We want a robot vacuum that also mops, sold with a tower that charges it and empties its dust. It's for people in flats with pets who want to forget about the floor for weeks. Plan on 100,000 sets a year at a factory cost of about €110. We make floor-care appliances: our own moulding hall and toolroom, metal presses, machining, die casting, rubber and wire work, board assembly, plus the usual catalogue suppliers of motors, cells, sensors and fasteners.

The robot has to go under furniture with 110 mm of clearance and between chair legs 400 mm apart, and cross 15 mm thresholds. I want 0.25 m/s, at least 2,500 Pa at its fan and an hour per charge, every day for three years. It should hold 200 ml of dust and 200 ml of water; count on 0.35 kg for both together. It must map rooms in the dark, stop at stairs and be easy to clear of hair. Marketing also wants something against germs on the floor and smell from stored dust, safe with children about. It must also charge on the flat charger we already sell: two 24 V contacts 96 mm apart, 122 mm ahead of the robot's centre and sprung to stand 14 mm above the floor.

The tower gets a piece of floor 300 mm wide and 250 mm deep, and 400 mm of height. It should swallow at least ten full loads from the robot before anyone has to deal with it, and then nobody should touch dust. It runs on 230 V, rated 880 W, with an ordinary IEC C13 cord. The set without spares should stay under 8 kg, and it has to pass IEC 60335 for household appliances.

The designer's answer:

**What has to fit under 110 mm**

I allow 3.6 kg for the robot, so with 0.35 kg of dust and water it weighs about 39 N. On carpet I assume a drag of 15% of that, or 6 N: 0.10 N m at each wheel of 35 mm radius.

Mapping in the dark rules out a camera alone, so I take a spinning laser head. It needs a clear view all round and therefore sits on top in the middle. Its window lies between 83 and 93 mm above the floor and its cap ends at 100, which leaves 80 mm for everything else. From front to rear come caster, battery, wheels, roller and dust box. The box is a rear drawer with the water tank as its lid, so one pull brings out both. The mop plate hangs below. A pump doses the water; a wick would go on wetting a parked floor.

Each wheel swings on an arm. A motor in line with the axle would reach inboard past the end of the roller's hood, which has to float. With the hood 4.7 mm up and the wheel about 6 mm down, their axes come within 36.3 mm, but hood and can need 23.1 + 13.9 = 37, so they collide. I put the motor on the arm's pivot, 59 mm ahead, and carry the drive back through four spur stages, 61 to 1. The barrel round the motor is the pivot bearing. The wheel's mid-plane lies 3.5 mm from the centre of the nearer sintered bush, so the axle hardly bends.

The motor gives 0.15 N m continuously at the wheel and 0.6 at peak, against the 0.10 needed. At peak the last mesh carries 0.6/0.0128 = 47 N, which on a tooth 5 wide of module 0.8 is about 40 MPa: acceptable for short spells in acetal, which yields at some 65. The 0.10 needed daily makes 7. A spring of about 18 N on a 32 mm horn gives 18 × 32/59 = 10 N at the tyre. The arm drops 59 × sin 26° = 26 mm.

**Picking up hair and dust**

The roller is 150 mm long and turns at about 1,050 rpm. Fixed to the chassis, it would either miss hard floor or dig into carpet, so its hood floats on two trunnions 45 mm ahead: 4.7 mm up and 1.6 down at the roller. A silicone bellows joins the moving throat to the fixed mouth of the box. The guard unclips and the roller tilts out, since hair has to be cleared by hand. One side brush reaches about 45 mm beyond the bumper; a second would cost another motor and gearbox.

The blower runs through every cleaning hour, about 1,100 in three years, so it is brushless, rated 3,000 Pa. Wheels, roller and side brush get brushed motors to hold the cost. For the same reason the gearboxes share gears: one pinion serves three of them, and one last cluster gear serves all four.

The bumper yields 3 mm on two springs. Each has a rate of 0.33 N/mm and is preloaded by 4 mm, so a straight knock of 2.6 N starts it moving. Light barriers at 45° tell left from right. Four cliff sensors look down at the front edge.

**Emptying without a ramp**

A dock that sucks from below needs a ramp under a robot 350 mm long, and I have 250 mm of depth. So the robot reverses against an upright face, and two soft nozzles meet ports in the back of the box. One sucks; the other returns exhaust air to stir the dust. Sprung flaps close both ports while the robot cleans. The return flap needs about 0.7 kPa, which the robot's own fan could also reach if its inlet is blocked. Two notches of 15 × 15 mm throttle the tower's exhaust. While that flap is still shut, 20 l/s through 450 mm² is 44 m/s, or 1.2 kPa before losses, which is enough to open it. How much air then returns has to be tested.

A washable bin would put dust in the user's face, so the tower holds a 3-litre bag. Bag beside fan would need a duct between them; stacked, the bag chamber's floor opens straight into the fan's inlet. So I stack them: mains parts at the bottom, fan above a partition, bag on top. A relief valve limits suction to 14 kPa. Over the lid's 0.032 m² that is still 450 N, hence ribs 10 and 11 mm deep. The suction itself presses the lid onto its seal; magnets only hold it until then.

**Germs, smell and children**

A UV lamp looks at the floor ahead of the roller. Against smell, a disc of foam with activated carbon covers the fan's inlet; ozone in the bag chamber would seep through the idle fan into a room with children. Either wheel hanging free cuts the lamp without the controller's help. The lid and bag switches lie in series with the fan's relay, so opening the lid stops the fan. The slots over the impeller are 3.5 mm wide.

**Making 100,000 of them**

That volume pays for injection moulds, so shells, frames and ducts are ABS with 0.6° of draft, mostly 2 to 2.5 mm thick in the robot and 3 in the tower's shells. Slides cost money, so I shape pieces to avoid them: the dust box's openings run out at its rim, and the turret's cap is small enough to pass through its collar. The shell, soleplate, partition and casing round the mains and fan are flame-retardant ABS, and so are the tower's two air ducts and its bag chamber. Gears, caster and small bearing pieces are acetal. Axles and the caster's stem are headed from wire, and flat foam seals are die-cut. Windows are polycarbonate.

Motors, blower, battery, laser module, pump, filters, power supply and switches are bought. The battery is eight 18650 cells in two layers, 76 × 66 × 38 mm.

**Leads, assembly and service**

Leads run from the main board under the deck, with slack at the arms and the roller frame. Speaker, lamp and lidar have sockets that no other lead fits, because a swap there would do damage.

Wheel modules, roller unit, brush drive, lidar and box are built on the bench. The chassis takes caster and sensors; then roller unit, wheels, brush drive, blower and board go in from above. The deck is screwed on from below, up hollow pillars. Lidar, top panel and bumper follow. The tower is built upward from its soleplate; its motor is wired on a loop of lead above the casing, then lowered in. In service the battery comes out through a hatch, and the lidar once the top panel is prised off.

**Against the brief**

- Height: met, 100 mm of 110.
- Chair legs: met, 352 mm across the bumper and about 356 with the side brush's bristles, of 400.
- Thresholds: missed on friction, the rest to be tested. The front edge clears 19.3 mm. With 15 N on a wheel, a 15 mm step asks 15 × 0.0287 = 0.43 N m, within the peak; grip will decide. The step also stands higher than the belly, which lies 11 mm up. So the chassis meets it first, 152 mm ahead of centre against the fork's 144, and has to ride up it on its bevelled nose. The fork follows on its ribs; its steep flank lies above the belly, out of the step's reach. Whether the wheels push hard enough for this belongs to the test. When they reach the step themselves, friction alone fails: the edge asks a coefficient of 28.7/20 = 1.4, and rubber gives about 1. Tyres with deeper lugs have to be tried.
- Speed: met, 8.55 rad/s × 0.035 m = 0.30 m/s against 0.25.
- Suction: missed with this blower, whatever its rating. The tips of a 50 mm impeller at 15,100 rpm run at 39.5 m/s, and 1.2 × 39.5² is about 1,900 Pa before losses. It needs a faster or larger one.
- An hour per charge: met by calculation. 5.2 Ah at 2.5 A is 2.1 h, which lets the pack fade by half, and less on deep carpet: 1.04 h when new at the 5 A limit. Recharging at 1 A takes over five hours, which suits one run a day.
- Three years: to be tested; the brushed motors and about 1,100 charges of the battery are the doubts.
- Dust and water: met, about 250 and 240 ml; the drives are sized with the 0.35 kg aboard. Forgetting the floor for weeks is missed when mopping, as the tank is filled by hand. Will you accept that, or must the tower refill it?
- Mapping in the dark and stopping at stairs: provided for going forward, to be tested. Stairs are missed in reverse, as no cliff sensor looks behind the robot. Two more must watch its tail, or it can back off a stair onto someone; their place beside box and mop has to be worked out.
- Clearing hair: met; guard and roller come out without tools.
- Germs and smell: lamp and carbon filter are in, their effect to be tested. The interlocks are there, but the lift switches let go only after 22 mm of drop: tipped up on its tail, the robot still shines from under a nose raised by 22 × 335/159 = 46 mm. For children's eyes the cams must act sooner, and stray UV-C has to be measured. The test must also show how far the filter slows the air and how much smell gets past it, as the bag stays open to the room through the suction nozzle while the robot is out.
- Flat charger: met in position, pads 96 mm apart, 122 ahead of centre and 11.3 above the floor. A tuft of the side brush can stop across the right pad, so contact is to be tested. If no voltage arrives, the controller turns the brush a little further; with a flat pack the owner has to do it by hand.
- Tower: missed with a cord in or the lid open. Only at rest does it fit, 250 wide, 350 high and about 226 deep over nozzles and mains inlet. The 24 mm left at the back are too little for a straight cord plug, so an angled one has to be tried. For an ordinary cord the inlet must sit deeper in the shell; the room behind it has to be worked out. Opening the lid takes about 545 mm of height and, at full swing, 257 of depth. Under 400 mm the bag can't be changed, so may the owner pull the tower forward for it?
- Ten loads: not shown. The 3-litre bag has room to unfold to about 2.7, and 2,700/250 = 10.8, but only if dust fills every corner before the bag clogs; pet hair has to be tried. The dust leaves in its bag, whose 32 mm mouth still needs a shutter.
- 230 V, 880 W: met, 850 for the fan and up to 30 for the supply, which gives 24 × 0.8 = 19 W in charging. The inlet is a C14, for the C13 cord.
- Mass: met on my estimate of 7.1 kg, against 8.
- IEC 60335: to be tested. The two air ducts beside the mains parts and the bag chamber over the fan need the glow-wire test too. Plain ABS burns on once lit, so they are moulded in the casing's flame-retardant grade.
- €110: not costed; a priced parts list is due before release. Brushed motors, shared gears, a single side brush and few slides serve it.

One more doubt stays open: the ABS arms stand under their springs all their life. I estimate 0.7 mm of creep at the horn, which costs about 3% of the spring's force. Without its gusset the horn's root would carry 18 × 19/37 = 9 MPa, so creep beside the warm motor has to be tested, with a glass-filled grade in reserve.

The model that follows doesn't have the deeper lugs, the two rear cliff sensors, the deeper mains inlet, the stronger blower, the earlier lamp cut-out and the bag's shutter yet. All six hold up its release.

design.py (build123d, millimetres) builds the pieces and their assembly, and ends with product, the parts list, where each made piece names the folder of its shop programs. Its other words: bodies: what moves as one, the first standing still; joins: how the copies of a body hold; joints: a tree, each at 0 in the pose drawn; stops: copies that meet at the end of a range; couples: gears, screws, belts and cables; followers: pushed along until they touch; rolls: how it runs on the floor; springs: their two ends; cables: drawn only; order: each copy with the way it comes from, and how far; show: about six seconds of the product at work; along: threaded on before the wire is fixed; slings: cloth or cord fast to two bodies; limbs: a latch, tab or flap that bends as part of its piece; yearly: how many are made in a year; spec: the ratings, loads, sizes and flows of such a product; drives: what moves each axis; tools: tool points with their payload. Part 1 of 5:

FILE: design.py
"""The robot's centre is the origin. It drives toward -y and its left side is +x. A bearing is an angle from
straight ahead, positive to the left. The tower's pieces are drawn about the tower's own centre."""
import math

from build123d import *


# ---------------------------------------------------------------- mouldings and screws
DRAFT = 0.6
LEAN = math.tan(math.radians(DRAFT))
TOWER_WALL, WALL, THIN = 3, 2.5, 2
SIDES = (1, -1)  # left, right
BIG_PILOT, BIG_CLEAR, BIG_BOSS = 2.3, 3.2, 6.6  # for thread-forming screws of 2.9
SMALL_PILOT, SMALL_CLEAR, SMALL_BOSS = 1.7, 2.5, 5.2  # for thread-forming screws of 2.2
BOARD_T = 1.6
GH_PITCH, ZH_PITCH, XH_PITCH = 1.25, 1.5, 2.5  # JST sockets

# ---------------------------------------------------------------- the robot's skin
BUMPER_R, SHELL_R, PANEL_R, STRIP_R = 175.8, 172.5, 162.5, 177.5
BELLY_Z, BELLY_R, SKIRT_Z, RIM_Z, RIM_R, TOP_Z = 11, 148, 21.5, 75.5, 4, 80
BUMPER_END, SHELL_START, BUMPER_TRAVEL = 15.5, 20.5, 3  # y of the two edges of the side gap
STRIP_Z, STRIP_H, STRIP_SPAN = 28, 8.5, 64
EYE_W, EYE_H, EYE_Z = 44, 20, 57  # front window
SLOT_W, SLOT_H, SLOT_Z, SLOT_BEARING = 15, 36, 49.5, 79  # side windows
WINDOW_BEVEL = 20
GRILLE_BEARING, GRILLE_Z, GRILLE_R, GRILLE_PITCH, GRILLE_HOLE = 109, 52, 15, 4, 2
BUTTON_Y, BUTTON_L, BUTTON_W, BUTTON_PITCH, BUTTON_TRAVEL = -126, 35, 16, 17, 0.25
TURRET_R, TURRET_TOP, COLLAR_R, COLLAR_TOP, CAP_Z = 37, 100, 39.5, 83, 93
DISC_D, DISC_T = 70, 0.46
MOTOR_HATCH, MOTOR_HATCH_T = ((72, 100, 121), (-74, -44.5, -26)), 1.4  # the x and y of its corners
MOTOR_HATCH_SPOTS = [(81, -67), (95, -31)]
HATCH_X, HATCH_Y, HATCH_BEVEL = (-70, 42), (-98.3, -10), (20, 14.3)  # its left edge lies further out, to free the battery's well
HATCH_SCREWS, HATCH_LABEL = [(-46, -94.8), (20, -94.8)], ((-66.5, 38.5), (-73, -13))
DISH_D, DISH_RING_D, NOSE_FIELD_W, SPRUE_AT = 42, 31, 28, (0, 2)
FLOOR_PAD_AT, FLOOR_PAD, FLOOR_PAD_FIELD, FLOOR_PAD_TAB = (48, -122), (23, 18), (36, 29), (3, 7)
HEAD_R, HEAD_TOP, LENS_Z, LENS_D, LENS_SPREAD, HEAD_BEARING = 33, 95.5, 87.5, 9, 20, 65

# ---------------------------------------------------------------- chassis and deck
FLOOR_Z, LEDGE_Z, FENCE_TOP = BELLY_Z + WALL, 24, 73
FENCE_R, FENCE_INNER_R, REAR_LEDGE_R = 166.5, 163.8, 169.6
DECK_Z = TOP_Z - 2 * WALL
PILLAR_TOP = 62
PILLARS = [(155, 29), (-155, 29), (90, 130), (-90, 130), (100, -100), (-64, -76), (90, -19), (-100, 76)]
PANEL_HOOKS, PANEL_HOOK_W, PANEL_CATCH_Z = [(118, -88), (105, 108)], 8, 70  # on both sides
GUIDE_R, GUIDE_BEARING, BUMPER_YAW = 162.1, 76, 0.75  # it slides and swings on the peg at its nose; the pegs on its flanks only stop it
RETAINER_SCREW_R, RETAINER_BEARINGS = 172.3, [side * bearing for bearing in (8, 34, 56, 78) for side in SIDES]
RETAINER_SLOT_R, RETAINER_SLOT_W, RETAINER_SLOT_SPAN, RETAINER_SLOT_BEARINGS = 166, 4.6, 13, (0, 67, -67)
SPRING_X, SPRING_Z, SPRING_SEAT_Y, BUMPER_SPRING_L = 24, 32, -150, 19.5
BUMPER_SPRING = dict(wire=0.4, outer=5, active_coils=8, free_length=23.5)
FLAG_BEARING, FLAG_Z = 45, 65
FRONT_SENSOR, WALL_SENSOR, BUMPER_SENSOR = (36, 47), (12, 34), (10, 57)  # width and foot of the notch in the fence
CLIFF_R, CLIFF_BEARINGS, CLIFF_W, CLIFF_L, CLIFF_TOP = 148, (31, -31, 53.5, -53.5), 12, 7, 19.5
RECEIVER_X, RECEIVER_Y, RECEIVER_Z = 106, 136, 62
BATTERY_Y, BATTERY_SIZE, WELL_TOP = -58, (76, 66, 38), 52  # eight 18650 cells in two layers
HATCH_TOES, TOE_W, TOE_L, TOE_TILT = (-52, 8), 8, 3, 4  # hatch and tank are hooked in by their toes, and swung shut
BATTERY_LEAD, BATTERY_PLUG = (28, -43), (14, 8)
FLOOR_RIBS = [((52, 108), (-88.8, -87.2)), ((69.2, 70.8), (-116, -88)), ((-130, -78), (91.2, 92.8)), ((-115.8, -114.2), (64, 100)), ((-20, 20), (-3.8, -2.2))]
UV_AT, UV_W, UV_L = (64, -62), 12, 46
SPEAKER_D, SPEAKER_STAND_R = 28, 166.6  # it sounds through the right patch of holes
SWITCH_AT, SWITCH_CUT, SWITCH_WELL, SWITCH_SUNK = (-120, 56), (13.5, 8.5), (24, 15), 4
BOARD_Z, BOARD_REST_AT = 59, (59, -114)
BOARD_OUTLINE = [(-48, -50), (-48, -100), (-32, -100), (-32, -146), (40, -146), (80, -118), (80, -50)]
BOARD_ROOF_SCREWS, BOARD_FRONT_SCREWS = [(-34, -58), (34, -58), (34, -87)], [(-14, -137), (14, -137)]
TACT_H, PLUG_WINDOW = 5, ((-50, 62), (-62, -30))
SOCKETS = {"right receiver": (-42.5, -54, 0), "box": (-24, -54, 0), "roller": (-13.5, -54.5, 0), "lidar": (-3, -54, 0), "lidar motor": (6.5, -54, 0), "battery": (20.5, -54.5, 0),
           "fan": (44, -54, 0), "left receiver": (54.5, -54, 0), "left lift": (63.5, -54, 0), "lamp": (71.5, -54, 0),
           "switch": (9, -63, 180), "right wheel": (-44, -79.5, 90), "right lift": (-44, -92, 90), "speaker": (59, -61.5, 0),
           "right wall": (-27.5, -104, 90), "side brush": (-27.5, -112.5, 90), "right outer cliff": (-27.5, -121.5, 90), "right inner cliff": (-27.5, -131, 90), "right bumper": (-27.5, -140.5, 90),
           "front": (23, -141.5, 0), "left bumper": (33, -141.5, 0), "left inner cliff": (43, -138, 35), "left outer cliff": (51.5, -132, 35), "left wall": (60, -126, 35),
           "left wheel": (69, -113, 0), "pads": (12, -128, 0)}  # x, y and turn of each socket on the main board

# ---------------------------------------------------------------- gears
PRESSURE_ANGLE, BACKLASH = 20, 0.09
PINION, WHEEL_GEAR, IDLER = (0.6, 12, 0.3), (0.6, 34, -0.3), (0.6, 33, 0)  # module, teeth, shift
LAST_PINION, OUTPUT_GEAR, BRUSH_GEAR = (0.8, 12, 0.3), (0.8, 32, -0.3), (0.8, 45, -0.3)
FACE, LAST_FACE, GEAR_GAP, GEAR_BORE = 3, 5, 0.5, 2.15
STAGE = FACE + GEAR_GAP
PIN_D, PIN_L, PIN_SUNK = 2, 12, 1.5
AXLE_D, AXLE_SEAT, WHEEL_AXLE_L, SHORT_AXLE_L = 4.96, 4.9, 35, 25
NOSE_D, NOSE_SEAT, NOSE_L = 4.5, 4.44, 7.5  # the end of an axle that passes the bushes: its knurl stays under their bore
BUSH_D, BUSH_L, BUSH_BOSS, BUSH_SPAN = 9, 5, 13, 12
DOG_W, DOG_LAND, DOG_L, ROLLER_TILT = 9, 5.6, 8.5, 14  # the square that drives roller and side brush; the roller is tilted onto it
CASE_MOTOR_R, COVER_T = 13.2, 2.5
MOTOR_SCREW_Y, MOTOR_SCREW_SUNK = 8, 0.5  # the screws reach 2.5 into the motor, and are set with thread lock


def gear_train(meshes, levels, ears):
    """A straight train from the motor at x = 0: where its shafts stand, how high its gears lie, and its case."""
    shafts = [0]
    for (module, teeth, shift), (_, mate, mate_shift) in meshes:
        shafts.append(round(shafts[-1] + module * ((teeth + mate) / 2 + shift + mate_shift), 2))
    module, teeth, shift = meshes[-1][1]
    end_r = round(module * (teeth / 2 + 1 + shift) + 0.8 + THIN, 1)
    heights = [GEAR_GAP + STAGE * level for level in levels]
    return dict(meshes=meshes, shafts=shafts, heights=heights, depth=heights[-1] + LAST_FACE + GEAR_GAP, end_r=end_r,
                ears=[(x, side * round(CASE_MOTOR_R + (end_r - CASE_MOTOR_R) * x / shafts[-1] + 1.3, 1)) for x, side in ears])


WHEEL_TRAIN = gear_train([(PINION, WHEEL_GEAR)] * 3 + [(LAST_PINION, OUTPUT_GEAR)], (0, 1, 2, 3), [(22, 1), (22, -1), (47, 1), (47, -1)])  # 61 to 1
BRUSH_TRAIN = gear_train([(PINION, WHEEL_GEAR)] * 2 + [(LAST_PINION, BRUSH_GEAR)], (0, 1, 2), [(12, 1), (12, -1), (38, 1), (38, -1)])  # 30 to 1
ROLLER_TRAIN = gear_train([(PINION, IDLER), (IDLER, WHEEL_GEAR), (LAST_PINION, OUTPUT_GEAR)], (0, 0, 1), [(8, 1), (8, -1), (42, -1)])  # 7.6 to 1

# ---------------------------------------------------------------- wheels and caster
WHEEL_X, WHEEL_R, WHEEL_W, HUB_R, LUGS = 114, 35, 18, 30, 28
ARM_X, ARM_DROP = 126, 26  # x of the arm's inner floor; its swing in degrees
PIVOT_Y = -WHEEL_TRAIN["shafts"][-1]
BARREL_R, BARREL_L, SADDLES = 16.4, 29, (96.5, 121)  # the arm turns on the barrel round its motor
HORN_T, HORN_R, HORN_W, ARM_SPRING_X, ARM_SPRING_L = 4, 32, 12, 134.5, 76
ARM_SPRING = dict(wire=1, outer=8, active_coils=38, free_length=52)
HOUSING_X, HOUSING_Y, HOUSING_TOP, ARM_ROOF_Z = (101, 126.5, 149.2), 40, 74, 56
HOUSING_SCREWS = [(96, -35), (112, 44.5), (138, 26.5)]
LIFT_SWITCH_AT, DETECTOR_SIZE, DETECTOR_REACH, DETECTOR_TRAVEL, DETECTOR_SPARE = (143.25, PIVOT_Y), (5.8, 12.8), 8.1, 1.5, 0.7
CAM_R, CAM_DWELL, SHELF_REACH = ARM_ROOF_Z + THIN - DETECTOR_REACH - WHEEL_R, 15, 8.6  # the cam lets the lift switch go at about 22 of the wheel's 26 of drop
CASTER_Y, CASTER_TRAIL, CASTER_R, CASTER_W, CASTER_WELL_R, CASTER_ROOF = -122.5, 9, 11, 18, 23, 38
STEM_D, STEM_L, STEM_TOP, STEM_NOSE_D, STEM_NOSE_L = 4, 25, 52, 3.6, 9.8  # the knurled nose passes the swivel's bore

# ---------------------------------------------------------------- brushes
BRUSH_AT, BRUSH_R, BRUSH_SLANT, BRUSH_ANGLE = (-100, -100), 80, 25, 0
BRUSH_CASE_Z, BRUSH_LUGS = 41.7, [(-21, 0), (25, 24.5)]
ROLLER_Y, ROLLER_Z, ROLLER_R, ROLLER_L, CORE_R = 36, 20, 20, 150, 13
HOOD_R, HOOD_X, HOOD_Z = 23, 82, 7
FRAME_PIVOT, FRAME_SINK, FRAME_FLOAT, FRAME_ARM_X, CRADLE_X, CAP_PITCH = (-9, 20), 2, 6, 32, 26, 13  # its weight presses the roller onto the floor
ROLLER_CASE_X, ROLLER_SLANT, ROLLER_LUGS = -85, 30, [(29, -19.5), (21, 19.5)]
THROAT_W, THROAT_H, THROAT_Z, THROAT_Y = 60, 14, 38, 60
MOUTH_W, MOUTH_Y, MOUTH_TONGUE = 80, 66.7, 3  # the plate that holds the bellows' far end
GUARD_T, GUARD_HOOK_X, GUARD_CATCH_Z, GUARD_Y, GUARD_GAP = 2.2, 47, 16, (9.5, 62.9), 31
SKID_X, SKID_Z = 79.5, 1.2
SCRAPER_Y, SCRAPER_T, CLAMP_Z, CLAMP_Y, LATCH_NOTCH = 52.5, 1, 2.4, (54.5, 62.4), (28, 4.6)
SCRAPER_SCREWS = [(x, 59.2) for x in (-68.5, -23, 23, 68.5)]
WIRE_X, WIRE_SPAN, WIRE_Z, WIRE_LEG, WIRE_FOOT, WIRE_BEND = 27, 30, 2.2, 4.3, 8.5, 1.5

# ---------------------------------------------------------------- lidar and fan
LIDAR_Z, TABLE_Z, BELT_Z, BELT_D, TABLE_PITCH_R, PULLEY_PITCH_R = 63, 74, 69.7, 1.5, 28, 7
LIDAR_MOTOR_AT, LIDAR_MOTOR_SCREW = (50, 0), 8.5
LIDAR_FRONT_SCREWS, LIDAR_REAR_SCREWS = [(30, -33), (-30, -33)], [(50, 63.6), (-50, 63.6)]
TURRET_SCREWS, TURRET_FOOT = [(-44, 0), (15, 41.5), (15, -41.5)], 70.8
HEAD_SCREW_R = 21.5
FAN_AT, FAN_Z, FAN_R, FAN_SCREWS = (109, 76), 47.5, 30, [(135, 51), (107, 112)]
DUCT_X, DUCT_TOP, DUCT_SCREWS = 77.5, 45.5, [(91, 59.5), (119, 97)]

# ---------------------------------------------------------------- dust and water box, mop
BAY_X, BAY_Y = 75.6, 64.5
BOX_X, BOX_Y, BOX_Z, BOX_R, BOX_RIM, BOX_SEAM, TANK_TOP, BULKHEAD_Y = 75, 70, 13.7, 172, 44.5, 47, 72.7, 148
GASKET_W, GASKET_T, GASKET_Z, TANK_COVER_T = 3, 1.5, 46, 1.6  # the tank squeezes the gasket to 1
TANK_TOE_X, TANK_TOE_L, TANK_STUD_AT = 55, 2.4, (22, 157)
INLET_SILL, BULKHEAD_SILL, PORT_SILL = 30, 25.5, 26.2  # with its flap open, no place of the suction tunnel has less than 400 mm2
PORT_X, PORT_Z, CONTACT_X, CONTACT_Z = 32, 37.5, 45, 62
FILTER_Y, FILTER_T, FILTER_GAP, FILTER_BEVEL, FILTER_FOLDS = 99, 21.8, 2, (20, 6.2), 24  # y of the fan's window; the filter fills the box's left side
FLAP_Z, FLAP_L, FLAP_SWING, INLET_FLAP_W, PORT_FLAP_W = 42.5, 18, 85, 62, 29.4
FLAPS = [(0, BOX_Y + 3.2, 180, INLET_FLAP_W), (PORT_X, BULKHEAD_Y - 1.2, 0, PORT_FLAP_W), (-PORT_X, BULKHEAD_Y + 3.2, 180, PORT_FLAP_W)]  # x, y, turn, width
TANK_HOOK_W, TANK_HOOK_Y, DRIP_AT, PUMP_AT, FILL_AT, FILL_D = 18, 152.6, (55, 153), (0, 161, 55), (30, 105), 16
TUBE_D, TUBE_X, TUBE_Z, TUBE_NOTCH = 2.5, 36, 69, (7, 2.8, 23)
LATCH_Y, LATCH_W, LATCH_SWING, CATCH_Y, CATCH_TOP, SHELF_Z = 138, 20, 5, 164.6, 76.9, 64  # the barb stands 1.9 deep in the deck
PLUG_X, PLUG_Z = -70.5, 56
CONTACT_T, CONTACT_W, CONTACT_LEGS, CONTACT_GAP, CONTACT_BEND = 0.46, 10, (17, 8), 2.3, 0.6
MOP_R, MOP_Y, MOP_WING_Y, MOP_WING_X, CLOTH_T, CLIP_BEARING, CLIP_W = 165, 70, 62, 102, 3, 120, 14
MOP_PEGS, GUTTER_Y, CLOTH_SQUEEZE, TAIL_Y, TAIL_R, TAIL_W = [(60, 100), (-60, 100)], 86, 0.6, 159, 6.5, 7

# ---------------------------------------------------------------- the tower's skin
TOWER_Y, TOWER_W, TOWER_D, TOWER_R, TOWER_TOP = 284, 250, 210, 86, 350
SHELL_FOOT, SEAM_Z, SHELL_TOP, LID_DOME = 2.5, 176, 342, 1
NOTCH_W, NOTCH_H, NOTCH_Y = 57, 12, -96
DISPLAY_D, DISPLAY_Z, LENS_T = 62, 259, 1.2
DOCK_W, DOCK_Z, DOCK_R, DOCK_LEDGE = 196, (7, 124), 14, 4
MARKER_X, MARKER_Z, MARKER_W, MARKER_H, MARKER_FLOOR = 55, 97, 35, 36, -92  # sunk windows that the lidar steers by
VENT_D, VENT_Z, VENT_ROWS, VENT_COLUMNS, VENT_PITCH = 3.4, 91, 10, 15, 6.8

# ---------------------------------------------------------------- inside the tower
SOLE_Z, PARTITION_Z = 3, 52
SOLE_TOP, PARTITION_TOP, CHAMBER_FLOOR, CHAMBER_TOP = SOLE_Z + TOWER_WALL, PARTITION_Z + TOWER_WALL, SEAM_Z + TOWER_WALL, SHELL_TOP - TOWER_WALL
FEET = [(70, -66), (-70, -66), (62, 78), (-62, 78)]
SOLE_SCREWS = [(107, -52), (-107, -52), (92, 73), (-92, 73)]
PARTITION_SCREWS = [(90, -48), (-90, -48), (80, 58), (-80, 58)]
DOCK_SCREWS = [(72, -78), (-72, -78)]
DUCT_FRONT, SPIGOT_L, SPIGOT_W, SPIGOT_H, NOZZLE_Y = -84, 15, 32, 24, -92
RISER_AT, RISER_D, RISER_WALL, RISER_SEAT, RISER_BORE, RISER_GAP = (-82, 0), 36, 1.5, 10, 30, 2
RETURN_AT, RETURN_D = (PORT_X, -29), 24
SUPPLY_AT, SUPPLY_SIZE, SUPPLY_HOLES = (-4, 20), (76.2, 50.8), (69.9, 44.5)
CONTROL_AT, CONTROL_SIZE, CONTROL_HOLES, STANDOFF_Z = (81.5, 4), (62, 88), (54, 80), 14.5
CONTROL_SOCKETS = {"supply": (-26.5, -12, 90), "contacts": (-26.5, -22.5, 90), "beacon": (-26.5, -31.5, 90), "display": (0, -39.5, 0), "mains": (0, 37.5, 180)}
MAINS_PITCH = 7.62
INLET_Z, INLET_CUT = 30, (27.5, 32)  # IEC 60320 C14 with a fuse drawer
CASING_R, CASING_FOOT_SCREWS, CASING_SCREWS = 61, [(35, 30), (-30, 38), (0, -45)], [(47, 47), (-47, 47), (47, -47), (-47, -47)]
EXHAUST_BEARINGS, EXHAUST_W, EXHAUST_TOP = (0, 180), 15, 70
VACUUM_Z, VACUUM_H, VACUUM_R, VACUUM_TAIL_R, CUP_R = 61, 104, 54, 18, 22
PAD_X, PAD_SIZE = 109, (10, 56, 90)
RELIEF_AT, RELIEF_D, SENSOR_AT, SENSOR_D, GROMMET_AT = (70, 44), 16, (70, -44), 6, (-56, -36)
LEAD_HOLES, LEAD_HOLE_D = [(84, -28), (0, -72), (40, 68)], 16
CHAMBER_SIZE, CHAMBER_R, CHAMBER_SCREWS, CHAMBER_EAR_Z = (222, 168), 70, [(92, 72), (-92, 72), (92, -72), (-92, -72)], 334
CHAMBER_RIM, CHAMBER_SEAL_T, TONGUE_INSET, TONGUE_Z = CHAMBER_TOP - 1.3, 2, 4.85, 333.5  # the shell's tongue backs the chamber's rim against the suction
BAG_INLET_X, BAG_INLET_TOP, BAG_MOUTH_Z, BAG_MOUTH_D, COLLAR_Z, COLLAR_SIZE = -58, 312, 282, 32, 240, (54, 68, 2)
COLLAR_X, COLLAR_FOOT, BAG_SEAL_D, BAG_SEAL_T = -55.8, COLLAR_Z + DETECTOR_REACH, 46, 4  # the rails squeeze the collar's seal to 2.8
FOAM_D, FOAM_T, BAG_REST, BAG_FINS = 60, 8, 18, 12
GUARD_D, GUARD_SLOT, GUARD_PITCH = 50, 3.5, 5.5  # the slots over the impeller pass no finger
DISPLAY_BOARD, DISPLAY_BOARD_Y, DISPLAY_SCREW_X, ICON_PITCH = (54, 64), -92, 17, 12
DISPLAY_SOCKETS = {"bag": (-21.5, -28, 0), "display": (-6.8, -28, 0), "vacuum": (17.5, -28, 0), "lid": (-20, 28, 180)}  # side entry, 4.3 high
HINGE_Y, HINGE_Z, HINGE_X, LID_SWING, LID_UNDER = 96.5, 344, 43, 100, 346.8
MAGNET_AT, MAGNET_D, MAGNET_T = (68, -88), 8, 3  # two pairs hold the lid down on its seal
LID_SWITCH_AT, BEACON_Z, BEACON_D, CHARGE_PIN_D, CHARGE_PIN_TRAVEL, CHARGE_PIN_SPARE = (-45, -92), 100, 14, 8, 3, 1


# ================================================================ sketches and features
def polar(bearing, r):
    return r * math.sin(math.radians(bearing)), -r * math.cos(math.radians(bearing))


def rect(xs, ys, r=0):
    with BuildSketch() as sketch:
        with Locations((sum(xs) / 2, sum(ys) / 2)):
            size = abs(xs[1] - xs[0]), abs(ys[1] - ys[0])
            RectangleRounded(*size, r) if r else Rectangle(*size)
    return sketch.sketch


def oblong(w, h, *centres, r=0):
    with BuildSketch() as sketch:
        with Locations(*centres or [(0, 0)]):
            RectangleRounded(w, h, r) if r else Rectangle(w, h)
    return sketch.sketch


def disc(d, *centres):
    with BuildSketch() as sketch:
        with Locations(*centres or [(0, 0)]):
            Circle(d / 2)
    return sketch.sketch


def pill(w, h, *centres):
    with BuildSketch() as sketch:
        with Locations(*centres or [(0, 0)]):
            SlotOverall(max(w, h), min(w, h), rotation=90 * (h > w))
    return sketch.sketch


def outline(points, r=0):
    """A polygon with corners of radius r; a point's third number rounds that corner alone."""
    turn = sum(a[0] * b[1] - a[1] * b[0] for a, b in zip(points, points[1:] + points[:1]))
    with BuildSketch() as sketch:
        Polygon(*[point[:2] for point in (points if turn > 0 else points[::-1])], align=None)
        if r:
            fillet(sketch.vertices(), r)
        for x, y, radius in (point for point in points if len(point) == 3):
            fillet(sketch.vertices().sort_by_distance((x, y, 0))[0], radius)
    return sketch.sketch


def hull(*circles):
    """The taut outline round circles (x, y, r), given anticlockwise."""
    def on(circle, angle):
        return circle[0] + circle[2] * math.cos(angle), circle[1] + circle[2] * math.sin(angle)
    pairs = list(zip(circles, circles[1:] + circles[:1]))
    leaves = [math.atan2(b[1] - a[1], b[0] - a[0]) - math.acos((a[2] - b[2]) / math.dist(a[:2], b[:2])) for a, b in pairs]
    with BuildSketch() as sketch:
        with BuildLine():
            for k, (a, b) in enumerate(pairs):
                sweep = (leaves[k] - leaves[k - 1]) % math.tau
                ThreePointArc(on(a, leaves[k - 1]), on(a, leaves[k - 1] + sweep / 2), on(a, leaves[k]))
                Line(on(a, leaves[k]), on(b, leaves[k]))
        make_face()
    return sketch.sketch


def prism(sketch, start, end, draft=DRAFT, along="z"):
    """The sketch extruded from start to end, narrowing by the draft. It is drawn in (x, y), (y, z) or (x, z)."""
    plane, sign = {"z": (Plane.XY, 1), "x": (Plane.YZ, 1), "y": (Plane.XZ, -1)}[along]
    solid = extrude(sketch, abs(end - start), taper=draft, mode=Mode.PRIVATE)
    if (end - start) * sign < 0:
        solid = solid.mirror(Plane.XY)
    return solid.moved(plane.location * Pos(0, 0, start * sign))


def pad(*args, **words):
    add(prism(*args, **words))


def pocket(*args, **words):
    add(prism(*args, **words), mode=Mode.SUBTRACT)


def turned(profile, at=(0, 0)):
    """A profile of (r, z) points revolved about an upright axis. Its seam lies at the rear."""
    return revolve(Plane.YZ * outline(profile), Axis.Z, mode=Mode.PRIVATE).moved(Pos(*at))


def bore(d, centres, mouth, end, along="z", lead=0.35, lean=0):
    """Holes with a lead-in at the mouth; a seat that grips is straight."""
    way = math.copysign(1, end - mouth)
    sign = -1 if along == "y" else 1
    tool = turned([(0, sign * mouth), (d / 2 + lead, sign * mouth), (d / 2, sign * (mouth + way * lead)), (d / 2 - lean * abs(end - mouth), sign * end), (0, sign * end)])
    plane = {"z": Plane.XY, "x": Plane.YZ, "y": Plane.XZ}[along]
    add([tool.moved(plane.location * Pos(*centre)) for centre in centres], mode=Mode.SUBTRACT)


def seat(d, centres, mouth, end, along="z", land=2.4):
    """A press seat in a moulding: a drafted guide leads down to a short straight land that grips."""
    start = end + math.copysign(land, mouth - end)
    bore(d, centres, start, end, along, lead=0.25)
    bore(d + 0.5 + 2 * LEAN * abs(start - mouth), centres, mouth, start, along, lean=LEAN)


def pilot(d, centres, mouth, end, along="z"):
    bore(d, centres, mouth, end, along, lean=LEAN)


def bosses(centres, foot, top, big=False):
    """Screw bosses with their pilot holes, cored down to the wall on which they stand."""
    way = math.copysign(0.5, top - foot)
    pad(disc(BIG_BOSS if big else SMALL_BOSS, *centres), foot - way, top)
    pilot(BIG_PILOT if big else SMALL_PILOT, centres, top, foot - way)


def countersinks(centres, face, wall):
    """Holes for countersunk screws of 2.2 that come from below."""
    add([turned([(0, face), (2.3, face), (SMALL_CLEAR / 2, face + 2.3 - SMALL_CLEAR / 2), (SMALL_CLEAR / 2, face + wall), (0, face + wall)], centre) for centre in centres], mode=Mode.SUBTRACT)


def posts(centres, foot, top):
    """Tall screw bosses, cored out from below."""
    pad(disc(9, *centres), foot + 1, top)
    pocket(disc(5.2, *centres), foot, top - 9)
    pilot(BIG_PILOT, centres, top, top - 9)


def pillars(centres, foot, top):
    """Hollow pillars, up which a screw reaches the piece that lies on them."""
    pad(disc(11.6, *centres), foot + 2, top)
    pocket(disc(7.8, *centres), foot, top - WALL)
    pocket(disc(BIG_CLEAR, *centres), top - WALL, top, 0)


def hook(x, width, back, way, foot, catch, ramp=0):
    """A snap hook that rises from foot; its barb points along y and bears downward at catch. With a ramp it lets go to a firm pull."""
    slant = (catch - foot) * LEAN
    side = [(-slant, foot), (1.6 - slant, foot), (1.6, catch), (2.3, catch + ramp), (2.3, catch + ramp + 0.5), (1, catch + ramp + 2.9), (0.05, catch + ramp + 2.9)]
    add(prism(outline([(back + way * y, z) for y, z in side]), x - width, x + width, 0, "x") & prism(oblong(width, 10, (x, back)), foot, catch + 4))


def hook_window(x, width, back, way, foot, catch, ramp=0):
    """The way of the steel that forms a hook's barb, up through the floor and along its face."""
    side = [(1.6 - (catch - foot + 5) * LEAN, foot - 5), (3.4, foot - 5), (3.4 - (catch - foot + 5) * LEAN, catch + ramp), (2.3, catch + ramp), (1.6, catch)]
    return prism(outline([(back + way * y, z) for y, z in side]), x - width, x + width, 0, "x") & prism(oblong(width + 1, 10, (x, back)), foot - 5, catch + ramp)


def mirrored(points):
    return [(side * x, y) for x, y in points for side in SIDES]


def corners(centre, size):
    return [(centre[0] + i * size[0] / 2, centre[1] + j * size[1] / 2) for i in SIDES for j in SIDES]

# ================================================================ gears and gearboxes
def teeth(gear, driven=False):
    """An involute outline with a tooth on +x; a driven gear has a gap on -x."""
    module, count, shift = gear
    pressure, pitch_r = math.radians(PRESSURE_ANGLE), module * count / 2
    base_r, tip_r, root_r = pitch_r * math.cos(pressure), pitch_r + module * (1 + shift), pitch_r - module * (1.25 - shift)
    thick = module * (math.pi / 2 + 2 * shift * math.tan(pressure)) - BACKLASH / 2
    foot_r = max(base_r, root_r)

    def flank(tooth, side, r):
        roll = math.acos(min(base_r / r, 1))
        half = thick / 2 / pitch_r + math.tan(pressure) - pressure - math.tan(roll) + roll
        angle = math.tau * tooth / count + side * half + driven * math.pi * (1 + 1 / count)
        return r * math.cos(angle), r * math.sin(angle)
    edges = []
    for k in range(count):
        radii = foot_r, (foot_r + tip_r) / 2, tip_r
        edges += [Edge.make_three_point_arc(*(flank(k, -1, r) for r in radii)), Edge.make_line(flank(k, -1, tip_r), flank(k, 1, tip_r)),
                  Edge.make_three_point_arc(*(flank(k, 1, r) for r in radii[::-1]))]
        gap = [flank(k, 1, foot_r), *([flank(k, 1, root_r), flank(k + 1, -1, root_r)] if root_r < foot_r else []), flank(k + 1, -1, foot_r)]
        edges += [Edge.make_line(a, b) for a, b in zip(gap, gap[1:])]
    return Face(Wire(edges))


def make_pinion(shaft=2.3):
    with BuildPart() as pinion:
        pad(teeth(PINION), 0, FACE + GEAR_GAP, 0)
        bore(shaft - 0.08, [(0, 0)], 0, STAGE, lead=0.25)
    return pinion.part


def make_brush_pinion():
    return make_pinion(2)


def make_cluster_gear(pinion=PINION, face=FACE):
    with BuildPart() as gear:
        pad(teeth(WHEEL_GEAR, driven=True), 0, FACE, 0)
        pad(teeth(pinion), FACE, STAGE + face, 0)
        bore(GEAR_BORE, [(0, 0)], 0, STAGE + face, lead=0.25)
    return gear.part


def make_last_cluster_gear():
    return make_cluster_gear(LAST_PINION, LAST_FACE)


def make_idler_gear():
    with BuildPart() as gear:
        pad(teeth(IDLER, driven=True), 0, FACE, 0)
        pad(disc(5.4), FACE, STAGE + FACE)
        bore(GEAR_BORE, [(0, 0)], 0, STAGE + FACE, lead=0.25)
    return gear.part


def make_output_gear(size=OUTPUT_GEAR):
    rim_r = size[0] * (size[1] / 2 - 4)
    with BuildPart() as gear:
        pad(teeth(size, driven=True), 0, LAST_FACE, 0)
        for face, web in ((0, 1.4), (LAST_FACE, LAST_FACE - 1.4)):
            add(turned([(4.8, face), (rim_r, face), (rim_r - 0.4, web), (5.2, web)]), mode=Mode.SUBTRACT)
        bore(AXLE_SEAT, [(0, 0)], 0, LAST_FACE)
    return gear.part


def make_brush_gear():
    return make_output_gear(BRUSH_GEAR)


def make_coupling():
    with BuildPart() as dog:
        pad(disc(DOG_W + 3.4), 0, 1.4, 0)
        pad(oblong(DOG_W, DOG_W, r=1), 1.4, DOG_L, 0.5)
        for side in SIDES:  # two flats are bevelled, so that the roller can be tilted on
            pocket(outline([(side * (DOG_W / 2 + 0.1), DOG_LAND - 0.5), (side * DOG_W, DOG_L), (side * (DOG_W / 2 - 0.82), DOG_L)]), -DOG_W, DOG_W, 0, "x")
        bore(NOSE_SEAT, [(0, 0)], 0, DOG_L)
    return dog.part


def axle_profile(length):
    r, nose = AXLE_D / 2, NOSE_D / 2
    return [(0, 0), (nose - 0.4, 0), (nose, 0.6), (nose, NOSE_L), (r, NOSE_L + 0.5), (r, length - 0.6), (r - 0.4, length), (0, length)]


def make_wheel_axle(length=WHEEL_AXLE_L):
    """Knurled at both ends: the thick one is pressed into its gear, the nose into its wheel or coupling."""
    with BuildPart() as axle:
        add(turned(axle_profile(length)))
    return axle.part


def make_short_axle():
    return make_wheel_axle(SHORT_AXLE_L)


def case_plan(train, inset=0):
    return hull((0, 0, CASE_MOTOR_R - inset), (train["shafts"][-1], 0, train["end_r"] - inset))


def bush_housing(x, wall, ends):
    """A boss through the wall between the levels of wall, with a seat for a sintered bush at each end."""
    for face, end in zip(wall[::-1], ends):
        if abs(end - face) > 0.01:
            pad(disc(BUSH_BOSS, (x, 0)), face, end)
    pocket(disc(AXLE_D + 1.8, (x, 0)), *ends, 1)
    for end, other in (ends, ends[::-1]):
        seat(BUSH_D - 0.04, [(x, 0)], end, end + math.copysign(BUSH_L, other - end))


def gear_case(train):
    """The tub of a gearbox: the motor seats under its floor, whose inner face is z = 0."""
    pins = list(zip(train["shafts"][1:-1], train["heights"]))
    pad(case_plan(train), -THIN, train["depth"])
    pad(disc(SMALL_BOSS + 0.4, *train["ears"]), -THIN, train["depth"])
    pocket(case_plan(train, THIN - 0.2), train["depth"], 0)
    pilot(SMALL_PILOT, train["ears"], train["depth"], train["depth"] - 8)
    pocket(disc(2.2, *train["ears"]), -THIN, train["depth"] - 8)
    for x, z in pins:
        pad(disc(SMALL_BOSS, (x, 0)), 0, z - 0.15)
        bore(PIN_D + 0.06, [(x, 0)], z - 0.15, z - PIN_SUNK, lead=0.2)


def motor_holes(boss):
    pocket(pill(5.4, 2 * MOTOR_SCREW_Y + 5.4), 0, -MOTOR_SCREW_SUNK, 0)
    pocket(disc(boss + 0.1) + disc(2.8, (0, MOTOR_SCREW_Y), (0, -MOTOR_SCREW_Y)), 0, -THIN, 0)


def gear_cover(train):
    """The lid of a gearbox, in the frame of its tub; its bosses shut the pins in and keep the gears at their level."""
    depth = train["depth"]
    pad(case_plan(train, 0.2) + disc(SMALL_BOSS, *train["ears"]), depth, depth + COVER_T, 0)
    pocket(disc(SMALL_CLEAR, *train["ears"]), depth, depth + COVER_T, 0)
    for x, z in zip(train["shafts"][1:-1], train["heights"]):
        top, pin_end = z + STAGE + (LAST_FACE if x == train["shafts"][-2] else FACE) + 0.15, z - PIN_SUNK + PIN_L + 0.15
        pad(disc(SMALL_BOSS, (x, 0)), depth, top)
        bore(PIN_D + 0.12, [(x, 0)], top, pin_end, lead=0.2, lean=LEAN)
        if pin_end + THIN < depth:  # a long boss is cored from outside
            pocket(disc(2.4, (x, 0)), depth + COVER_T, pin_end + THIN)


# ================================================================ wheel modules
WHEEL_BUSHES = (-11, WHEEL_TRAIN["heights"][-1] - 0.2)


def make_left_arm(side=1):
    """Gearbox, pivot barrel and spring horn in one; its z is the wheel's axis."""
    with BuildPart() as arm:
        pad(disc(2 * BARREL_R), -THIN, 0, 0)
        pad(rect((-HORN_T / 2, HORN_T / 2), (side * (CASE_MOTOR_R - 1), side * (HORN_R + 4))), -THIN, HORN_W)
        pad(outline([(0, side * 8), (-13, side * 8), (-1, side * (HORN_R + 1)), (0, side * (HORN_R + 1))]), -THIN, 0.6, 0)  # gusset
        gear_case(WHEEL_TRAIN)
        pad(disc(2 * BARREL_R), -THIN, -THIN - BARREL_L)
        pocket(disc(28.8), -THIN - BARREL_L, -THIN)
        pocket(oblong(8, 1.6, (0, side * HORN_R)), HORN_W, ARM_SPRING_X - ARM_X)  # notch for the spring's hook
        bush_housing(WHEEL_TRAIN["shafts"][-1], (0, -THIN), WHEEL_BUSHES)
        motor_holes(10)
    return arm.part


def make_right_arm():
    return make_left_arm(-1)


def make_arm_cover():
    """The upper of its two cams keeps the lift switch pressed until the wheel hangs free."""
    flanks = [(-30, CASE_MOTOR_R - 0.4), (0, CAM_R + 5), (CAM_DWELL, CAM_R), (ARM_DROP + 1, CASE_MOTOR_R - 0.4)]  # swing of the arm, radius
    with BuildPart() as cover:
        gear_cover(WHEEL_TRAIN)
        for side in SIDES:
            lobe = outline([(0, 0)] + [(x, side * y) for x, y in (polar(-swing, r) for swing, r in flanks)])
            pad(lobe & disc(2 * CAM_R), WHEEL_TRAIN["depth"], WHEEL_TRAIN["depth"] + COVER_T, 0)
    return cover.part


def hub_rim():
    """The rim's outside, with a rib in the middle that keys the tread."""
    half = WHEEL_W / 2
    return [(HUB_R - 0.2, -half), (HUB_R, -1), (HUB_R + 1, -0.8), (HUB_R + 1.05, 0), (HUB_R + 1, 0.8), (HUB_R, 1), (HUB_R - 0.2, half)]


def make_wheel_hub():
    """A dish that opens toward the arm, whose bearing boss lies inside it out of the way of hair."""
    half = WHEEL_W / 2
    boss_top = ARM_X + WHEEL_BUSHES[0] - WHEEL_X - 0.2
    with BuildPart() as hub:
        add(turned([(0, -half), *hub_rim(), (HUB_R - 2, half), (HUB_R - 2.3, THIN - half), (5.2, THIN - half), (5, boss_top), (0, boss_top)]))
        for k in range(6):
            add(prism(rect((4, HUB_R - 1.5), (-0.7, 0.7)), THIN - half - 0.5, boss_top - 2).rotate(Axis.Z, 60 * k))
        bore(NOSE_SEAT, [(0, 0)], boss_top, 1.5 - half)
    return hub.part


def make_tyre():
    """Two staggered rows of lugs, moulded onto the hub."""
    half, root_r = WHEEL_W / 2, WHEEL_R - 2
    with BuildPart() as tyre:
        add(turned([*hub_rim()[::-1], (root_r - 0.2, -half), (root_r, 0), (root_r - 0.2, half)]))
        for side in SIDES:
            lug = prism(rect((root_r - 1, WHEEL_R + 1), (-2.2, 2.2)) & disc(2 * WHEEL_R), 0, side * half)
            add([lug.rotate(Axis.Z, 360 / LUGS * (k + (side < 0) / 2)) for k in range(LUGS)])
    return tyre.part


def barrel_room(side, play=0.2):
    root = ARM_X - THIN
    return prism(disc(2 * (BARREL_R + play), (PIVOT_Y, WHEEL_R)), side * root, side * (root - BARREL_L - 2), along="x")


ROOF_FRONT = round(PIVOT_Y + (HORN_T / 2 + (ARM_ROOF_Z + THIN - WHEEL_R) * math.sin(math.radians(ARM_DROP))) / math.cos(math.radians(ARM_DROP)) - 0.2, 1)
ARM_SPRING_Y = PIVOT_Y + HORN_T / 2 - 0.1


def arm_room(side):
    plan = rect((side * (ARM_X - THIN - 0.8), side * (HOUSING_X[2] - THIN)), (ROOF_FRONT - 1, 20))
    plan += rect((side * (ARM_X + HORN_W - 1), side * (HOUSING_X[2] - THIN)), (PIVOT_Y - SHELF_REACH - 1, ROOF_FRONT))
    return prism(plan, WHEEL_R, ARM_ROOF_Z)


def make_left_housing():
    """Hood over wheel and arm: it closes the pivot's saddles, stops the arm both ways and anchors its spring."""
    inner, middle, outer = HOUSING_X
    post_y, roof_top = ARM_SPRING_Y + ARM_SPRING_L - 0.1, ARM_ROOF_Z + THIN

    def arch(r):
        return prism(disc(2 * r, (0, WHEEL_R)), inner - 5, outer, 0, "x")
    with BuildPart() as housing:
        add(prism(rect((inner, middle), (-HOUSING_Y, HOUSING_Y)), WHEEL_R, HOUSING_TOP) & arch(HOUSING_Y + 0.5))
        pad(rect((middle - THIN, outer), (ROOF_FRONT, 22)), WHEEL_R, roof_top)
        pad(rect((ARM_X + HORN_W + 0.1, outer), (PIVOT_Y - SHELF_REACH, ROOF_FRONT + 1)) & disc(2 * FENCE_INNER_R - 0.8), WHEEL_R, roof_top)  # shelf of the lift switch
        cap = prism(disc(2 * (BARREL_R + 3), (PIVOT_Y, WHEEL_R)), inner - 10, outer, 0, "x")
        add(cap & prism(rect((SADDLES[0], ARM_X - THIN - 0.2), (PIVOT_Y - BARREL_R - 2.6, -HOUSING_Y + 1)), WHEEL_R, ARM_ROOF_Z))
        web = outline([(PIVOT_Y - 6, WHEEL_R), (PIVOT_Y - 6, WHEEL_R + BARREL_R + 1), (-26, WHEEL_R + 29), (-26, WHEEL_R)])
        add(prism(web, inner, middle, 0, "x") & prism(oblong(2.4, 60, (inner + 3, -45), (middle - 6, -45)), WHEEL_R, HOUSING_TOP))  # tie the cap to the hood
        for (x, y), root in zip(HOUSING_SCREWS, ((inner + 1, -HOUSING_Y + 1), (112, HOUSING_Y - 1), (138, 21))):
            pad(hull((x, y, 4), (*root, 4.5)), WHEEL_R, WHEEL_R + WALL, 0)
        add(prism(rect((inner + THIN, middle - THIN), (THIN - HOUSING_Y, HOUSING_Y - THIN)), WHEEL_R, HOUSING_TOP - THIN) & arch(HOUSING_Y - 1.5), mode=Mode.SUBTRACT)
        add([arm_room(1), barrel_room(1)], mode=Mode.SUBTRACT)
        pad(rect((ARM_X + WHEEL_TRAIN["depth"] + COVER_T + 0.1, outer - 1), (PIVOT_Y + 8.5, PIVOT_Y + 11)), ARM_ROOF_Z + 0.5, WHEEL_R)  # thrust rib
        pad(rect((middle - 1, outer - 1), (-1.2, 1.2)), ARM_ROOF_Z + 0.5, WHEEL_R + WHEEL_TRAIN["end_r"])  # upper stop
        pad(rect((middle - 1, ARM_SPRING_X + 7), (post_y, post_y + 2.8)), roof_top - 0.5, WHEEL_R + HORN_R + 4)  # spring post
        gusset = outline([(post_y - 24, roof_top - 0.5), (post_y + 1, roof_top - 0.5), (post_y + 1, WHEEL_R + HORN_R + 3)])
        add(prism(gusset, middle, outer, 0, "x") & prism(oblong(2, 60, (ARM_SPRING_X + 5.6, post_y)), roof_top - 0.5, HOUSING_TOP))
        pocket(oblong(1.6, 8, (ARM_SPRING_X, post_y)), WHEEL_R + HORN_R + 4, WHEEL_R + HORN_R)
        pocket(oblong(*DETECTOR_SIZE, LIFT_SWITCH_AT), roof_top, ARM_ROOF_Z, 0)
        pocket(disc(BIG_CLEAR, *HOUSING_SCREWS), WHEEL_R, WHEEL_R + WALL, 0)
    return housing.part

def make_right_housing():
    with BuildPart() as housing:
        add(make_left_housing().mirror(Plane.YZ))
    return housing.part


def make_arm_spring():
    return coil_spring(ARM_SPRING, ARM_SPRING_L)


def make_bumper_spring():
    return coil_spring(BUMPER_SPRING, BUMPER_SPRING_L)


def coil_spring(spring, length):
    with BuildPart() as coil:
        pad(disc(spring["outer"]) - disc(spring["outer"] - 2 * spring["wire"]), 0, length, 0)
    return coil.part


# ================================================================ caster and tail roller
FORK_TOP, FORK_RIB_PITCH = 25.5, 7


def fork_bowl(grow=0):
    return turned([(0, 6), *((r + grow, z) for r, z in ((12, 6), (17, 7.6), (20, 11), (21.2, 15), (21.4, FORK_TOP))), (0, FORK_TOP)])


def make_caster_fork():
    half = CASTER_W / 2 + 0.4
    with BuildPart() as fork:
        add(fork_bowl())
        add(fork_bowl(0.7) & prism(oblong(1.6, 16, *[(k * FORK_RIB_PITCH, -16) for k in (-1, 0, 1)]), FORK_TOP, 5))  # ribs that ride up a sill
        inside = turned([(0, 8), (11.6, 8), (15.9, 9.4), (18.2, 12), (19.2, 15.3), (19.4, FORK_TOP), (0, FORK_TOP)])
        add(inside - prism(rect((-half - THIN, half + THIN), (-5, 30)), 5, FORK_TOP), mode=Mode.SUBTRACT)
        pocket(rect((-half, half), (-3, 30)), 5, FORK_TOP - THIN)
        pad(disc(8.2), FORK_TOP, CASTER_ROOF - 1.1)
        seat(STEM_NOSE_D - 0.06, [(0, 0)], CASTER_ROOF - 1.1, FORK_TOP, land=7.8)
        pocket(disc(2.46, (CASTER_TRAIL, CASTER_R)), -25, 25, 0, "x")
    return fork.part


def make_caster_roller(r=CASTER_R, width=CASTER_W, hole=2.62):
    """A crowned roller, cored from both sides."""
    half, hub_r, rim = width / 2, hole / 2 + 1.6, r - width / 18 - 1.6
    side = [(hole / 2 + half * LEAN, half), (hub_r, half), (hub_r + 0.2, 1.1), (rim - 0.2, 1.1), (rim, half - 0.3), (r - width / 18, half - 0.3), (r - width / 70, half / 2)]
    with BuildPart() as roller:
        add(turned([(hole / 2, 0), *side, (r, 0), *((x, -z) for x, z in side[::-1])]))
    return roller.part


def make_tail_roller():
    return make_caster_roller(TAIL_R, TAIL_W, GEAR_BORE)


STEM_PROFILE = [(0, -STEM_L), (STEM_NOSE_D / 2 - 0.4, -STEM_L), (STEM_NOSE_D / 2, 0.6 - STEM_L), (STEM_NOSE_D / 2, STEM_NOSE_L - STEM_L), (STEM_D / 2, STEM_NOSE_L + 0.4 - STEM_L),
                (STEM_D / 2, 0), (3.5, 0), (3.5, 1.1), (3.1, 1.5), (0, 1.5)]


def make_caster_stem():
    with BuildPart() as stem:
        add(turned(STEM_PROFILE))
    return stem.part


# ================================================================ side brush
BRUSH_BUSHES = (BRUSH_TRAIN["depth"] - 0.3, BRUSH_TRAIN["depth"] - 0.3 + BUSH_SPAN)
BRUSH_SEAT_Z = BRUSH_CASE_Z - BRUSH_TRAIN["depth"] - COVER_T
BRUSH_ARM_UNDER = [(6, 6), (22, 7.2), (32, 6.2), (43, 2.6)]


def make_brush_case():
    with BuildPart() as case:
        gear_case(BRUSH_TRAIN)
        motor_holes(8)
    return case.part


def make_brush_cover():
    depth = BRUSH_TRAIN["depth"]
    with BuildPart() as cover:
        for (x, y), root in zip(BRUSH_LUGS, ((-9, 0), (25, 12))):
            pad(hull((x, y, 3.5), (*root, 4.5)), depth, depth + COVER_T, 0)
        gear_cover(BRUSH_TRAIN)
        pocket(disc(SMALL_CLEAR, *BRUSH_LUGS), depth, depth + COVER_T, 0)
        bush_housing(BRUSH_TRAIN["shafts"][-1], (depth + COVER_T, depth), BRUSH_BUSHES)
    return cover.part


BRUSH_ARMS, BRUSH_HUB_TOP = (0, 120, 240), 14.5


def tuft_plan():
    return prism(outline([(37, -1.2), (44, -1.2), (BRUSH_R, -4.5), (BRUSH_R, 4.5), (44, 1.2), (37, 1.2)]), -3, 9, 0)


def brush_arm_plan():
    return prism(outline([(5, -4.7), (20, -2.8), (43.2, -2.5), (43.2, 2.5), (20, 2.8), (5, 4.7)]), -3, 11, 2)


def make_tuft():
    """A bundle of nylon bristles, which fans out as it droops to the floor."""
    with BuildPart() as tuft:
        pad(outline([(37, 5.3), (46, 2.5), (58, 0.9), (BRUSH_R, 0), (BRUSH_R, 1.2), (58, 2.2), (46, 4), (37, 6.8)]), 5, -5, 0, "y")
        add(tuft_plan(), mode=Mode.INTERSECT)
    return tuft.part


def make_side_brush():
    """Hub and three arms, moulded onto the tufts."""
    with BuildPart() as brush:
        add(turned([(0, 6), (10, 6), (9.8, 11), (8.5, BRUSH_HUB_TOP), (0, BRUSH_HUB_TOP)]))
        arm = prism(outline(BRUSH_ARM_UNDER + [(43.6, 5.8), (33, 9), (22, 10.2), (6, 10.2)]), 6, -6, 0, "y")
        add(at_bearings((arm & brush_arm_plan()) - make_tuft(), BRUSH_ARMS))
        pocket(oblong(DOG_W - 0.4, DOG_W - 0.4, r=0.8), BRUSH_HUB_TOP, 8.2, 0.5)
    return brush.part


# ================================================================ roller unit
ROLLER_BUSHES = (ROLLER_TRAIN["heights"][-1] - 0.2 - BUSH_SPAN, ROLLER_TRAIN["heights"][-1] - 0.2)
ROLLER_SLOPE = Vector(0, math.cos(math.radians(ROLLER_SLANT)), -math.sin(math.radians(ROLLER_SLANT)))
ROLLER_CASE = Plane(Vector(ROLLER_CASE_X, ROLLER_Y, ROLLER_Z) - ROLLER_SLOPE * ROLLER_TRAIN["shafts"][-1], ROLLER_SLOPE, (-1, 0, 0)).location
ROLLER_LUG_SPOTS = [tuple((ROLLER_CASE * Pos(*lug)).position)[1:] for lug in ROLLER_LUGS]
FRAME_ARM_Z, GUARD_FOOT, SCRAPER_BOSS_Z = FRAME_PIVOT[1] - 4, HOOD_Z - GUARD_T, CLAMP_Z + 8.6
FRAME_STOP_Z = round(FRAME_PIVOT[1] + (LIDAR_Z - FRAME_PIVOT[1] - (32 - FRAME_PIVOT[0]) * math.sin(math.radians(FRAME_FLOAT))) / math.cos(math.radians(FRAME_FLOAT)), 1)


def make_roller_case():
    with BuildPart() as case:
        for x, y in ROLLER_LUGS:
            pad(hull((x, y, 3), (x, y / 1.6, 4)), -THIN, 0, 0)
        gear_case(ROLLER_TRAIN)
        pocket(disc(SMALL_CLEAR, *ROLLER_LUGS), -THIN, 0, 0)
        bush_housing(ROLLER_TRAIN["shafts"][-1], (0, -THIN), ROLLER_BUSHES)
        motor_holes(10)
    return case.part


def make_roller_cover():
    with BuildPart() as cover:
        gear_cover(ROLLER_TRAIN)
        pocket(disc(4), ROLLER_TRAIN["depth"], ROLLER_TRAIN["depth"] + 1.2, 0)  # clears the motor's shaft
    return cover.part


def hood_body(inset=0):
    """The arch over the roller, between its end walls."""
    r = HOOD_R - inset
    section = disc(2 * r + 0.2, (ROLLER_Y, ROLLER_Z)) + rect((ROLLER_Y - 30, ROLLER_Y + 30), (HOOD_Z, ROLLER_Z + 4))
    plan = prism(rect((inset - HOOD_X, HOOD_X - inset), (ROLLER_Y - r, ROLLER_Y + r)), HOOD_Z, ROLLER_Z + r + 1)
    return prism(section, -HOOD_X - 1, HOOD_X + 1, 0, "x") & plan


def throat_bore():
    return prism(oblong(THROAT_W, THROAT_H, (0, THROAT_Z), r=3), THROAT_Y, ROLLER_Y + 3, along="y")


def make_roller_frame():
    """The hood that floats on two trunnions, with its throat toward the box."""
    pivot_y, pivot_z = FRAME_PIVOT
    (upper_y, upper_z), (lower_y, lower_z) = ROLLER_LUG_SPOTS
    seat_x = ROLLER_CASE_X + THIN
    with BuildPart() as frame:
        add(hood_body())
        pad(oblong(THROAT_W + 2 * THIN + 0.4, THROAT_H + 2 * THIN + 0.4, (0, THROAT_Z), r=5.2), ROLLER_Y + 1, THROAT_Y, along="y")
        pad(oblong(2.4, ROLLER_Y - HOOD_R + 5 - pivot_y, *mirrored([(FRAME_ARM_X, (pivot_y + ROLLER_Y - HOOD_R - 3) / 2)])), FRAME_ARM_Z, pivot_z + 5)
        for side in SIDES:
            pad(disc(4, FRAME_PIVOT), side * FRAME_ARM_X, side * (CRADLE_X - 2), 0, "x")
            pad(oblong(10, 2.4, (side * GUARD_HOOK_X, ROLLER_Y - HOOD_R), (side * GUARD_HOOK_X, ROLLER_Y + HOOD_R)), HOOD_Z, GUARD_CATCH_Z)
        pad(rect((seat_x, seat_x + 7), (upper_y - 2.2, upper_y + 2.2)), ROLLER_Z + 17, upper_z + 2.6)  # gearbox bosses
        pad(rect((seat_x, seat_x + 7), (lower_y - 2.2, lower_y + 2.2)), lower_z - 2.2, lower_z + 2.2)
        pad(rect((-HOOD_X + 0.2, -HOOD_X + 2.6), (lower_y, ROLLER_Y - HOOD_R + 1)), lower_z - 2.2, lower_z + 2)
        pad(rect((-45, -37), (29.6, 32.2)), ROLLER_Z + 20, FRAME_STOP_Z)  # meets the lidar's base at the top of the float
        add([hood_body(THIN), throat_bore()], mode=Mode.SUBTRACT)
        pocket(oblong(12, BUSH_BOSS + 0.6, *mirrored([(HOOD_X, ROLLER_Y)])), HOOD_Z, ROLLER_Z + BUSH_BOSS / 2 + 0.2)
        pocket(oblong(SMALL_BOSS + 0.5, 8, *SCRAPER_SCREWS), HOOD_Z, SCRAPER_BOSS_Z + 0.2)  # the guard's bosses fill these
        pilot(SMALL_PILOT, ROLLER_LUG_SPOTS, seat_x, seat_x + 6, "x")
    return frame.part


def make_pivot_cap():
    """Closes a trunnion's cradle, and locates the frame sideways by its arm."""
    with BuildPart() as cap:
        pad(oblong(2 * (FRAME_ARM_X - CRADLE_X - 1.45), CAP_PITCH + SMALL_BOSS + 0.8, r=2.5), 0, THIN, 0)
        pocket(disc(SMALL_CLEAR, (0, CAP_PITCH / 2), (0, -CAP_PITCH / 2)), 0, THIN, 0)
    return cap.part


def chevron(offset, thick):
    """A row that bows across the roller; drawn in (x, z) with the roller's axis along z."""
    end = ROLLER_L / 2 - 2
    with BuildSketch() as row:
        with BuildLine():
            for x in (offset - thick / 2, offset + thick / 2):
                ThreePointArc((x - 4, -end), (x + 4, 0), (x - 4, end))
            for z in (-end, end):
                Line((offset - thick / 2 - 4, z), (offset + thick / 2 - 4, z))
        make_face()
    return row.sketch if row.sketch.faces()[0].normal_at().Z > 0 else -row.sketch.faces()[0]


BLADE_ROW, BRISTLE_ROW = (-3.6, 1.4), (3.2, 2.6)  # offset and thickness


def roller_row(row):
    """A blade or a row of bristles, standing in its groove; it is notched where the guard's wires cross."""
    with BuildPart() as fin:
        pad(chevron(*row), 0, ROLLER_R + 1, 0, "y")
        add(turned([(CORE_R - 1.2, -ROLLER_L), (ROLLER_R, -ROLLER_L), (ROLLER_R, ROLLER_L), (CORE_R - 1.2, ROLLER_L)]).rotate(Axis.Z, 180), mode=Mode.INTERSECT)
        for z in (WIRE_X, -WIRE_X):
            add(turned([(15.8, z - 1.5), (30, z - 1.5), (30, z + 1.5), (15.8, z + 1.5)]).rotate(Axis.Z, 180), mode=Mode.SUBTRACT)
    return fin.part


def make_roller_blade():
    return roller_row(BLADE_ROW)


def make_bristle_row():
    return roller_row(BRISTLE_ROW)


PLUG_D, PLUG_SUNK, PLUG_T = 21, 5.5, 3


def roller_bore(side):
    end = ROLLER_L / 2
    seat = end - PLUG_SUNK - PLUG_T
    return turned([(0, 0), (9.1, 0), (9.9, side * seat), (PLUG_D / 2, side * seat), (PLUG_D / 2 + 0.1, side * end), (0, side * end)])


def make_roller_core():
    end = ROLLER_L / 2
    with BuildPart() as core:
        add(turned([(0, -end), (CORE_R - 0.4, -end), (CORE_R, 0.4 - end), (CORE_R, end - 0.4), (CORE_R - 0.4, end), (0, end)]).rotate(Axis.Z, 90))
        add([roller_bore(side).rotate(Axis.Z, 90) for side in SIDES], mode=Mode.SUBTRACT)
        add([roller_row(row).rotate(Axis.Z, turn) for row in (BLADE_ROW, BRISTLE_ROW) for turn in (0, 180)], mode=Mode.SUBTRACT)
    return core.part


def make_roller_plug():
    """One end is the square socket for the drive, the other a seat for a bush; the two ends of the roller use one each."""
    end = PLUG_T / 2 + PLUG_SUNK
    mouth = end - 1.6
    with BuildPart() as plug:
        pad(disc(PLUG_D), -PLUG_T / 2, PLUG_T / 2, 0)
        pad(disc(14.2), 0, -end)
        pad(disc(16.2), 0, mouth)
        pocket(oblong(DOG_W + 0.06, DOG_W + 0.2, r=0.8), mouth, -0.7, 0.55)
        flare = [(DOG_W / 2, mouth - 2.2), (DOG_W / 2 + 0.62, mouth)]
        add(prism(outline(flare + [(-y, z) for y, z in flare[::-1]]), -DOG_W, DOG_W, 0, "x") & prism(oblong(DOG_W + 0.06, 2 * DOG_W), mouth, 0, 0.55), mode=Mode.SUBTRACT)
        seat(BUSH_D - 0.04, [(0, 0)], -end, BUSH_L - end)
        pocket(disc(6.4), -0.7, BUSH_L - end, 0)
    return plug.part
